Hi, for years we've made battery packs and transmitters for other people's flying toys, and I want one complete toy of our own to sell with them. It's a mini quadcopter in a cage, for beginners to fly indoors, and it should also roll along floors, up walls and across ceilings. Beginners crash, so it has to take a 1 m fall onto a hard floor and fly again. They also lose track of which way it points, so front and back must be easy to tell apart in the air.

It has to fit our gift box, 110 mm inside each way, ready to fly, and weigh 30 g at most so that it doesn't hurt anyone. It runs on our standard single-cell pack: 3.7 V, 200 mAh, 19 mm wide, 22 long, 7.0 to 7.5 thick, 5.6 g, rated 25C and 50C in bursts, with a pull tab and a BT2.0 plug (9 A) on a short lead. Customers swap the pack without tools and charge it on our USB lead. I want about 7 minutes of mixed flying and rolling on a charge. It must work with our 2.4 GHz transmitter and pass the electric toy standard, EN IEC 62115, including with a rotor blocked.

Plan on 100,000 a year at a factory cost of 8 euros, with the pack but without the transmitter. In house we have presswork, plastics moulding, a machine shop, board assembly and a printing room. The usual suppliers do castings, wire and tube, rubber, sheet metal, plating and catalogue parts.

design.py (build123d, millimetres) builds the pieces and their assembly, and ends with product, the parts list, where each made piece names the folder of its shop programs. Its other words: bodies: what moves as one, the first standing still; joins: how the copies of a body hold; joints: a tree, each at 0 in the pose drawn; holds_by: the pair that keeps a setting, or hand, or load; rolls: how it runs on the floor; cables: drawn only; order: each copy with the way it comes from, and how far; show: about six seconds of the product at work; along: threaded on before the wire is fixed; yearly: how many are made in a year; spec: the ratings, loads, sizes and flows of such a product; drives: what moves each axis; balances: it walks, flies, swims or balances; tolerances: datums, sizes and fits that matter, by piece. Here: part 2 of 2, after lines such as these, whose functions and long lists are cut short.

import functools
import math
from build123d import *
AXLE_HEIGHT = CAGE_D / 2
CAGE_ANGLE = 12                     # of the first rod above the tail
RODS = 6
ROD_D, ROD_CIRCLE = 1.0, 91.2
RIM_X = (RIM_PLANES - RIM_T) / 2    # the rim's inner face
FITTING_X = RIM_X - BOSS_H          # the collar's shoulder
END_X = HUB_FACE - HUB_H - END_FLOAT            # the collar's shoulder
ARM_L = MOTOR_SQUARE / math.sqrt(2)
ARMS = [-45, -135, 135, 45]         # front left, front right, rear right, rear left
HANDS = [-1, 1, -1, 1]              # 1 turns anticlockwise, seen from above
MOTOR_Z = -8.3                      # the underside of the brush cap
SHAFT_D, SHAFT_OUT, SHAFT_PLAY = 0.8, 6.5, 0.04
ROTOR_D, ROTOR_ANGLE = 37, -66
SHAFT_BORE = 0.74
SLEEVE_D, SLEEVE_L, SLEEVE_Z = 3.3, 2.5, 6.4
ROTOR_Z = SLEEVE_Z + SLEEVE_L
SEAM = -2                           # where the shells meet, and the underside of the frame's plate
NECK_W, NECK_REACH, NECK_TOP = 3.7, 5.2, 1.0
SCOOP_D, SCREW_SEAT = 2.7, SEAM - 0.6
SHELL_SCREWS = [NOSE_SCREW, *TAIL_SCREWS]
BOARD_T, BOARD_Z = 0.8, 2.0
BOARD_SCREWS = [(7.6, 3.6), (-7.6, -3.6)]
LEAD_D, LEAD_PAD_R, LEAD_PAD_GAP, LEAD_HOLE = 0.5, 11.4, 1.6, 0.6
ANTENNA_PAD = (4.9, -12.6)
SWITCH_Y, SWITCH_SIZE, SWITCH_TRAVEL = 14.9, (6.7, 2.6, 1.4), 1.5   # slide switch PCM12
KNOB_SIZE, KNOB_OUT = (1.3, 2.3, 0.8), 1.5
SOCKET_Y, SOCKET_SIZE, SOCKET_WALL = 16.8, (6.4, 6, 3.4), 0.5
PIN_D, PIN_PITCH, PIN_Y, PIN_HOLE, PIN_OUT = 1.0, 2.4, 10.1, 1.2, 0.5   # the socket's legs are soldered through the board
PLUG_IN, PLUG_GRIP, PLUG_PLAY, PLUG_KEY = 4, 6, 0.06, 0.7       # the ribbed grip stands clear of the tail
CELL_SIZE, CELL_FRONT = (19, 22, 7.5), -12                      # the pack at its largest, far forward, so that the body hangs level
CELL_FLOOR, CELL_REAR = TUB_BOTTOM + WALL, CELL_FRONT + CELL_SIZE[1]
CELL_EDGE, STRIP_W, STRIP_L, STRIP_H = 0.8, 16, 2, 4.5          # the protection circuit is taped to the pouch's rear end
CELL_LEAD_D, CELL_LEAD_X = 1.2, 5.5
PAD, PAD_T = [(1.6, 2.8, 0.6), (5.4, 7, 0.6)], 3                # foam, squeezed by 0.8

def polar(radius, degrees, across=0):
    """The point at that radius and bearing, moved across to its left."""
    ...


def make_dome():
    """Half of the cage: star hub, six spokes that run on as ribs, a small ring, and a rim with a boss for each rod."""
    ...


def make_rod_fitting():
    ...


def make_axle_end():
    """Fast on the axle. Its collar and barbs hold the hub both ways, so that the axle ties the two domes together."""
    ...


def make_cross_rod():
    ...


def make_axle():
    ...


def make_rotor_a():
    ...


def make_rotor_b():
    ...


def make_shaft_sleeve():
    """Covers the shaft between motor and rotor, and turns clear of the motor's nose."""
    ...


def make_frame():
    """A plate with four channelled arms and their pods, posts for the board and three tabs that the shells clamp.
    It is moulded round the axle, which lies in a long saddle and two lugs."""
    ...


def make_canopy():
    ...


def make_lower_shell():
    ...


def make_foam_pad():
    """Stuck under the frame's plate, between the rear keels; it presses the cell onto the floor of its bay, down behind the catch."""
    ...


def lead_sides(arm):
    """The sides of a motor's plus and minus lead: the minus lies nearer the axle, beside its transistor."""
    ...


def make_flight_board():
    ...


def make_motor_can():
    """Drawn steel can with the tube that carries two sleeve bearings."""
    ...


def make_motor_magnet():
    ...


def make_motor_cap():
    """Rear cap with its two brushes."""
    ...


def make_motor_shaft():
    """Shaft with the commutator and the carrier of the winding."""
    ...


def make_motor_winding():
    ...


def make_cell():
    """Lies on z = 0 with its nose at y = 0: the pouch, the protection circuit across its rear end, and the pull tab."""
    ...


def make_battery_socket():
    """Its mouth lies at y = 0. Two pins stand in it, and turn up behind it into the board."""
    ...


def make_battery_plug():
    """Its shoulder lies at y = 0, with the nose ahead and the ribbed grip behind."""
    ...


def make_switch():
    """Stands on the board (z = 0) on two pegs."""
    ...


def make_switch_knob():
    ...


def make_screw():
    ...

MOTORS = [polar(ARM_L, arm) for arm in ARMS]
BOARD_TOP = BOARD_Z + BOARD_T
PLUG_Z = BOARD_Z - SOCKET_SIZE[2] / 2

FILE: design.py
if __name__ == "__main__":
    craft = Pos(0, 0, AXLE_HEIGHT)
    cage = craft * Rot(CAGE_ANGLE, 0, 0)
    halves = [Rot(0, 0, turn) * Rot(0, 90, 0) * Rot(0, 0, 90) for turn in (0, 180)]      # z points outward along the axle
    rod_places = [cage * Rot(k * 360 / RODS, 0, 0) * Pos(0, ROD_CIRCLE / 2, 0) for k in range(RODS)]
    motor_places = [craft * Pos(x, y, MOTOR_Z) * Rot(0, 0, arm) for (x, y), arm in zip(MOTORS, ARMS)]
    rotor_places = [craft * Pos(x, y, ROTOR_Z) * Rot(0, 0, ROTOR_ANGLE) for x, y in MOTORS]
    dome, rod, fitting, axle_end = make_dome(), make_cross_rod(), make_rod_fitting(), make_axle_end()
    can, magnet, cap, shaft, winding = make_motor_can(), make_motor_magnet(), make_motor_cap(), make_motor_shaft(), make_motor_winding()
    sleeve, rotor_a, rotor_b, screw = make_shaft_sleeve(), make_rotor_a(), make_rotor_b(), make_screw()
    assembly = Compound(children=[
        craft * make_frame(),  # Frame-1
        craft * make_canopy(),  # Canopy-1
        craft * make_lower_shell(),  # Lower shell-1
        craft * halves[0] * make_axle(),  # Axle-1
        *[place * can for place in motor_places],  # Motor can
        *[place * magnet for place in motor_places],  # Motor magnet
        *[place * cap for place in motor_places],  # Motor brush cap
        *[place * shaft for place in motor_places],  # Motor shaft
        *[place * winding for place in motor_places],  # Motor winding
        *[craft * Pos(x, y, SLEEVE_Z) * sleeve for x, y in MOTORS],  # Shaft sleeve
        rotor_places[0] * rotor_a,  # Red propeller A-1
        rotor_places[1] * rotor_b,  # Red propeller B-1
        rotor_places[2] * rotor_a,  # Black propeller A-1
        rotor_places[3] * rotor_b,  # Black propeller B-1
        craft * Pos(0, 0, BOARD_Z) * make_flight_board(),  # Flight board-1
        craft * Pos(0, SOCKET_Y, PLUG_Z) * make_battery_socket(),  # Battery socket-1
        craft * Pos(0, SWITCH_Y, BOARD_TOP) * make_switch(),  # Power switch-1
        craft * Pos(SWITCH_TRAVEL / 2, SWITCH_Y + SWITCH_SIZE[1] / 2 + KNOB_OUT, BOARD_TOP + SWITCH_SIZE[2] / 2) * make_switch_knob(),  # Switch knob-1
        craft * Pos(0, SOCKET_Y, PLUG_Z) * make_battery_plug(),  # Battery plug-1
        craft * Pos(0, CELL_FRONT, CELL_FLOOR) * make_cell(),  # Battery-1
        craft * Pos(0, 0, SEAM - PAD_T) * make_foam_pad(),  # Foam pad-1
        *[craft * Pos(x, y, BOARD_TOP) * screw for x, y in BOARD_SCREWS],  # Board screw
        *[craft * Pos(x, y, SCREW_SEAT) * Rot(180, 0, 0) * screw for x, y in SHELL_SCREWS],  # Shell screw
        *[cage * half * Pos(0, 0, RIM_X) * dome for half in halves],  # Cage dome
        *[craft * half * Pos(0, 0, END_X) * axle_end for half in halves],  # Axle end
        *[place * halves[0] * rod for place in rod_places],  # Cross rod
        *[place * half * Pos(0, 0, FITTING_X) * Rot(0, 0, 90) * fitting for place in rod_places for half in halves],  # Rod fitting
    ])


# ================================================================ Product

ROTORS = ["front left rotor", "front right rotor", "rear right rotor", "rear left rotor"]
PROPELLERS = ["Red propeller A-1", "Red propeller B-1", "Black propeller A-1", "Black propeller B-1"]
MOTOR_PARTS = ["Motor can", "Motor magnet", "Motor brush cap", "Motor shaft", "Motor winding"]
VOLTS, MOTOR_OHMS = 3.7, 1.8        # stalled, a motor takes 2.05 A
MOTOR_RPM, MOTOR_RATED, MOTOR_STALL = 48000, 0.0004, 0.0015     # idle speed, lasting and stall torque in N m
MOTOR = f"coreless brushed motor 714, 7 x 14 mm, {VOLTS} V 3 W, {MOTOR_RPM} rpm, {MOTOR_OHMS} ohm, shaft {SHAFT_D} mm standing {SHAFT_OUT} mm out of the can, with two leads"
SWITCH = "slide switch PCM12, 6 V 0.3 A"
BLACK, RED, LIT = "#141414 plastic", "#d8401c plastic", "#a8ec8c plastic"   # the shells are translucent white, and green only when lit


def copies(name, count):
    return [f"{name}-{k + 1}" for k in range(count)]


def at(x, y, z):
    """A point of the craft, in the product's frame."""
    return [x, y, z + AXLE_HEIGHT]


def motor_lead(arm, side, colour):
    """From the brush cap up the pod's duct, along the arm's channel and up into the board."""
    def point(radius, z, inward, up, across=side * LEAD_D / 2):
        return ["craft", at(*polar(radius, arm, across), z), [*polar(-inward, arm), up]]
    bend, duct, low, level = 3.2 * LEAD_D, ARM_L - NECK_REACH + 0.2, MOTOR_Z - LEAD_D * 0.6, SEAM + LEAD_D * 0.65
    return {"d": LEAD_D, "finish": f"{colour} plastic", "through": [
        point(ARM_L - 1, low, 1, 0), point(duct + bend, low, 1, 0), point(duct, low + bend, 0, 1), point(duct, level - bend, 0, 1),
        point(duct - bend, level, 1, 0), point(LEAD_PAD_R + bend, level, 1, 0), point(LEAD_PAD_R, level + bend, 0, 1),
        point(LEAD_PAD_R, BOARD_Z, 0, 1, side * LEAD_PAD_GAP / 2)]}


def battery_lead(side, colour):
    """A short loop from the cell's end, beside the pull tab, up to the plug."""
    back, low, high = SOCKET_Y + PLUG_GRIP, (side * CELL_LEAD_X, CELL_FLOOR + STRIP_H - CELL_LEAD_D), (side * PIN_PITCH / 2, PLUG_Z)
    (x, z), radius = ((a + b) / 2 for a, b in zip(low, high)), math.dist(low, high) / 2
    return {"d": CELL_LEAD_D, "finish": f"{colour} rubber", "through": [
        ["craft", at(low[0], CELL_REAR, low[1]), [0, 1, 0]], ["craft", at(low[0], back, low[1]), [0, 1, 0]],
        ["craft", at(x, back + radius, z), [(x - low[0]) / radius, 0, (z - low[1]) / radius]], ["craft", at(high[0], back, high[1]), [0, -1, 0]]]}


def antenna():
    """A quarter-wave wire that lies under the canopy's roof."""
    x, y = ANTENNA_PAD
    return {"d": 0.4, "finish": "white plastic", "through": [
        ["craft", at(x, y, BOARD_TOP), [0, 0, 1]], ["craft", at(x - 0.5, y + 2.2, BOARD_TOP + 2.2), [-0.3, 1, 0]],
        ["craft", at(0, 3, BOARD_TOP + 2.2), [0, 1, 0]], ["craft", at(-3, 12.5, BOARD_TOP + 1.7), [-0.5, 1, 0]]]}


def run(turns, roll):
    return {"move": {**{name: 360 * turns for name in ROTORS}, "roll": roll}, "seconds": 1.5, "steady": True}


product = {
    "name": "Caged mini quadcopter, a toy that flies and rolls",
    "yearly": 100000,
    "pieces": {
        "Frame": {"folder": "frame", "material": "PA6", "finish": BLACK},
        "Canopy": {"folder": "canopy", "material": "PP", "finish": LIT},
        "Lower shell": {"folder": "lower_shell", "material": "PP", "finish": LIT},
        "Axle": {"folder": "axle", "material": "stainless spring steel 301", "finish": "stainless steel"},
        "Axle end": {"folder": "axle_end", "material": "acetal (POM)", "finish": BLACK},
        "Shaft sleeve": {"folder": "shaft_sleeve", "material": "PP", "finish": "#b8b8b4 plastic"},
        "Red propeller A": {"folder": "propeller_a", "material": "PP", "finish": RED},
        "Red propeller B": {"folder": "propeller_b", "material": "PP", "finish": RED},
        "Black propeller A": {"folder": "propeller_a", "material": "PP", "finish": BLACK},
        "Black propeller B": {"folder": "propeller_b", "material": "PP", "finish": BLACK},
        "Flight board": {"folder": "flight_board", "material": "FR4"},
        "Foam pad": {"folder": "foam_pad", "material": "foam", "finish": "black foam"},
        "Cage dome": {"folder": "cage_dome", "material": "PA6", "finish": BLACK},       # conditioned in water after moulding, to bear knocks
        "Cross rod": {"folder": "cross_rod", "material": "spring steel", "finish": "blackened steel"},
        "Rod fitting": {"folder": "rod_fitting", "material": "PA6", "finish": BLACK},
        "Motor can": {"bought": MOTOR, "material": "steel", "finish": "nickel", "grams": 0.8},
        "Motor magnet": {"bought": MOTOR, "material": "steel", "finish": "nickel", "grams": 0.95},
        "Motor brush cap": {"bought": MOTOR, "material": "PA6", "finish": "#2a64b8 plastic", "grams": 0.07},
        "Motor shaft": {"bought": MOTOR, "material": "steel", "finish": "steel", "grams": 0.11},
        "Motor winding": {"bought": MOTOR, "material": "copper", "finish": "copper", "grams": 0.4},
        "Battery": {"bought": "lithium-polymer battery 751920, 3.7 V 0.2 Ah 25C, 50C in bursts, with protection circuit, pull tab and lead; 7.5 x 19 x 22 mm at most over the circuit",
                    "finish": "aluminium", "grams": 5.6},
        "Battery plug": {"bought": "keyed pull-apart plug BT2.0, 2 poles, 9 A, on the battery's lead", "material": "PA6", "finish": "white plastic", "grams": 0.18},
        "Battery socket": {"bought": "right-angle socket BT2.0, 2 poles, 9 A", "material": "PA6", "finish": "#e8dfc4 plastic", "grams": 0.2},
        "Power switch": {"bought": SWITCH, "material": "steel", "finish": "steel", "grams": 0.06},
        "Switch knob": {"bought": SWITCH, "material": "PA6", "finish": BLACK, "grams": 0.01},
        "Board screw": {"bought": "TAPPING 1.2x5"},
        "Shell screw": {"bought": "TAPPING 1.2x5"},
    },
    # The core pins of these bores are ground to size, as the rotors hold by their fit alone and are pulled off to be changed.
    "tolerances": {name: {"features": [{"at": [0, 0, SLEEVE_L / 2], "d": SHAFT_BORE, "size": [-0.03, 0.03]}]}
                   for name in ["Shaft sleeve", *(propeller[:-2] for propeller in PROPELLERS)]},
    "bodies": {
        "craft": ["Frame-1"],
        "cage": copies("Cage dome", 2) + copies("Cross rod", RODS) + copies("Rod fitting", 2 * RODS),
        **{name: [f"Motor shaft-{k}", f"Motor winding-{k}", f"Shaft sleeve-{k}", propeller] for k, (name, propeller) in enumerate(zip(ROTORS, PROPELLERS), 1)},
        "knob": ["Switch knob-1"],
    },
    "joins": [
        ["Frame-1", "Axle-1", "overmould"],
        *[[end, "Axle-1", "press"] for end in copies("Axle end", 2)],
        *[[can, "Frame-1", "snap"] for can in copies("Motor can", 4)],      # the sprung seat also keeps the can from turning
        *[[f"Shaft sleeve-{k}", f"Motor shaft-{k}", "press"] for k in range(1, 5)],
        *[[propeller, f"Motor shaft-{k}", "press"] for k, propeller in enumerate(PROPELLERS, 1)],
        *[[f"Rod fitting-{k + 1}", f"Cross rod-{k // 2 + 1}", "glue"] for k in range(2 * RODS)],      # toughened cyanoacrylate
        *[[f"Rod fitting-{k + 1}", f"Cage dome-{k % 2 + 1}", "snap"] for k in range(2 * RODS)],
        *[[f"Axle end-{k}", f"Cage dome-{k}", "snap"] for k in (1, 2)],
        ["Battery socket-1", "Flight board-1", "solder"],
        ["Power switch-1", "Flight board-1", "solder"],
        ["Battery plug-1", "Battery socket-1", "press"],
        ["Foam pad-1", "Frame-1", "glue"],      # self-adhesive
        ["Battery-1", "Lower shell-1", "snap"],
    ],
    "joints": [
        {"name": "cage", "type": "hinge", "on": "craft", "moves": "cage", "at": at(0, 0, 0), "axis": [1, 0, 0]},
        *[{"name": name, "type": "hinge", "on": "craft", "moves": name, "at": at(x, y, ROTOR_Z), "axis": [0, 0, hand]} for name, (x, y), hand in zip(ROTORS, MOTORS, HANDS)],
        {"name": "power switch", "type": "slide", "on": "craft", "moves": "knob", "at": at(0, SWITCH_Y, BOARD_TOP), "axis": [-1, 0, 0],
         "range": [0, SWITCH_TRAVEL], "holds_by": ["Switch knob-1", "Power switch-1"]},     # on at 0
    ],
    # Speed is the motor's idle speed; with its rotor it hovers at 30,000 rpm on 3.2 V and 0.47 A, and on a full cell
    # reaches 36,000 rpm and lifts 1.4 times the weight
    "drives": [{"joint": name, "by": [f"Motor can-{k}", f"Motor shaft-{k}"], "rated": MOTOR_RATED, "peak": MOTOR_STALL, "speed": MOTOR_RPM * 6}
               for k, name in enumerate(ROTORS, 1)],
    "balances": True,       # it flies
    "rolls": {"along": [0, -1, 0], "wheels": [["cage", "Cage dome-1", "Cage dome-2"]]},
    # Rails: VBAT, 3.7 V from the cell through the battery lead, plug and socket J1; 1.7 A in hover, 2.6 A at full throttle, and
    #        8.2 A peak with all four motors at a stand, which cell (10 A in bursts), plug (9 A) and board bear. The cell's own
    #        protection circuit is the fuse. The motors' current does not pass the power switch. The cell charges from a USB lead at its plug.
    #        +3V0, 3.0 V from regulator U4 behind the power switch; 40 mA, for controller U1, gyro U2 and radio U3.
    # Motors: front left Q1, front right Q2, rear right Q3, rear left Q4, each a low-side MOSFET with a flyback diode; 2.05 A peak,
    #        through two leads to the pads M1 to M4. The controller reads each motor's current on its shunt, R20 to R23.
    # The gyro and the lamps sit on the board, and Q5 switches the face's lamps from VBAT; the antenna wire goes to pad AE1.
    # Stop: with the switch off, pull-downs hold all gates low. The firmware, which is not part of this design, chops each motor
    #        to 1 A at most, and stops all four at zero throttle, on loss of signal, and when one stays at that limit for 0.3 s, as a jammed one does.
    "cables": [
        *[motor_lead(arm, side, colour) for arm, hand in zip(ARMS, HANDS) for side, colour in zip(lead_sides(arm), ("red", "blue") if hand < 0 else ("white", "black"))],
        battery_lead(-1, "red"), battery_lead(1, "black"), antenna(),
    ],
    "order": [
        {"put": ["Axle-1"]},
        {"put": ["Frame-1"], "from": [1, 0, 0], "travel": 60},      # it is moulded round the axle, and they leave the mould as one
        {"put": ["Axle end-1"], "from": [1, 0, 0], "travel": 10},
        {"put": ["Axle end-2"], "from": [-1, 0, 0], "travel": 10},
        {"group": "board", "steps": [       # the motors' leads are soldered into it here, on the bench, each plus at its mark
            {"put": ["Flight board-1"]},
            {"put": ["Power switch-1", "Switch knob-1"], "from": [0, 0, 1], "travel": 5},
            {"put": ["Battery socket-1"], "from": [0, 0, -1], "travel": 5}]},
        # The board waits just above the frame; ducts and channels are open from above, and the leads follow motors and board down into them
        *[{"put": [f"{part}-{k}" for part in MOTOR_PARTS], "from": [0, 0, 1], "travel": 20} for k in range(1, 5)],
        {"put": ["@board"], "from": [0, 0, 1], "travel": 12},
        {"put": copies("Board screw", 2), "from": [0, 0, 1], "travel": 10},
        {"put": ["Canopy-1"], "from": [0, 0, 1], "travel": 20},
        {"put": ["Foam pad-1"], "from": [0, 0, -1], "travel": 10},
        {"put": ["Lower shell-1"], "from": [0, 0, -1], "travel": 15},
        {"put": copies("Shell screw", 3), "from": [0, 0, -1], "travel": 15},
        {"put": copies("Shaft sleeve", 4), "from": [0, 0, 1], "travel": 10},
        {"put": PROPELLERS, "from": [0, 0, 1], "travel": 10},
        *[{"group": f"strut {k}", "steps": [
            {"put": [f"Cross rod-{k}"]},
            {"put": [f"Rod fitting-{2 * k - 1}"], "from": [1, 0, 0], "travel": 8},
            {"put": [f"Rod fitting-{2 * k}"], "from": [-1, 0, 0], "travel": 8}]} for k in range(1, RODS + 1)],
        {"group": "basket", "steps": [
            {"put": ["Cage dome-1"]},
            *[{"put": [f"@strut {k}"], "from": [-1, 0, 0], "travel": 8} for k in range(1, RODS + 1)]]},
        {"put": ["@basket"], "from": [1, 0, 0], "travel": 75},
        {"put": ["Cage dome-2"], "from": [-1, 0, 0], "travel": 30},     # it is limp: the hub first, then one boss after another is pinched onto its fitting
        {"put": ["Battery-1"], "from": [0, 1, 0], "travel": 65},
        {"put": ["Battery plug-1"], "from": [0, 1, 0], "travel": 10},
    ],
    "show": [
        {"light": True, "seconds": 0.5},
        run(3, 0), run(6, 150), run(9, 300), run(12, 0),
    ],
    "spec": {"grams": 27, "size": [90, 95, 95], "volts": VOLTS, "watts": 5.5, "run_hours": 0.12, "use": "toy", "drop_mm": 1000},
}
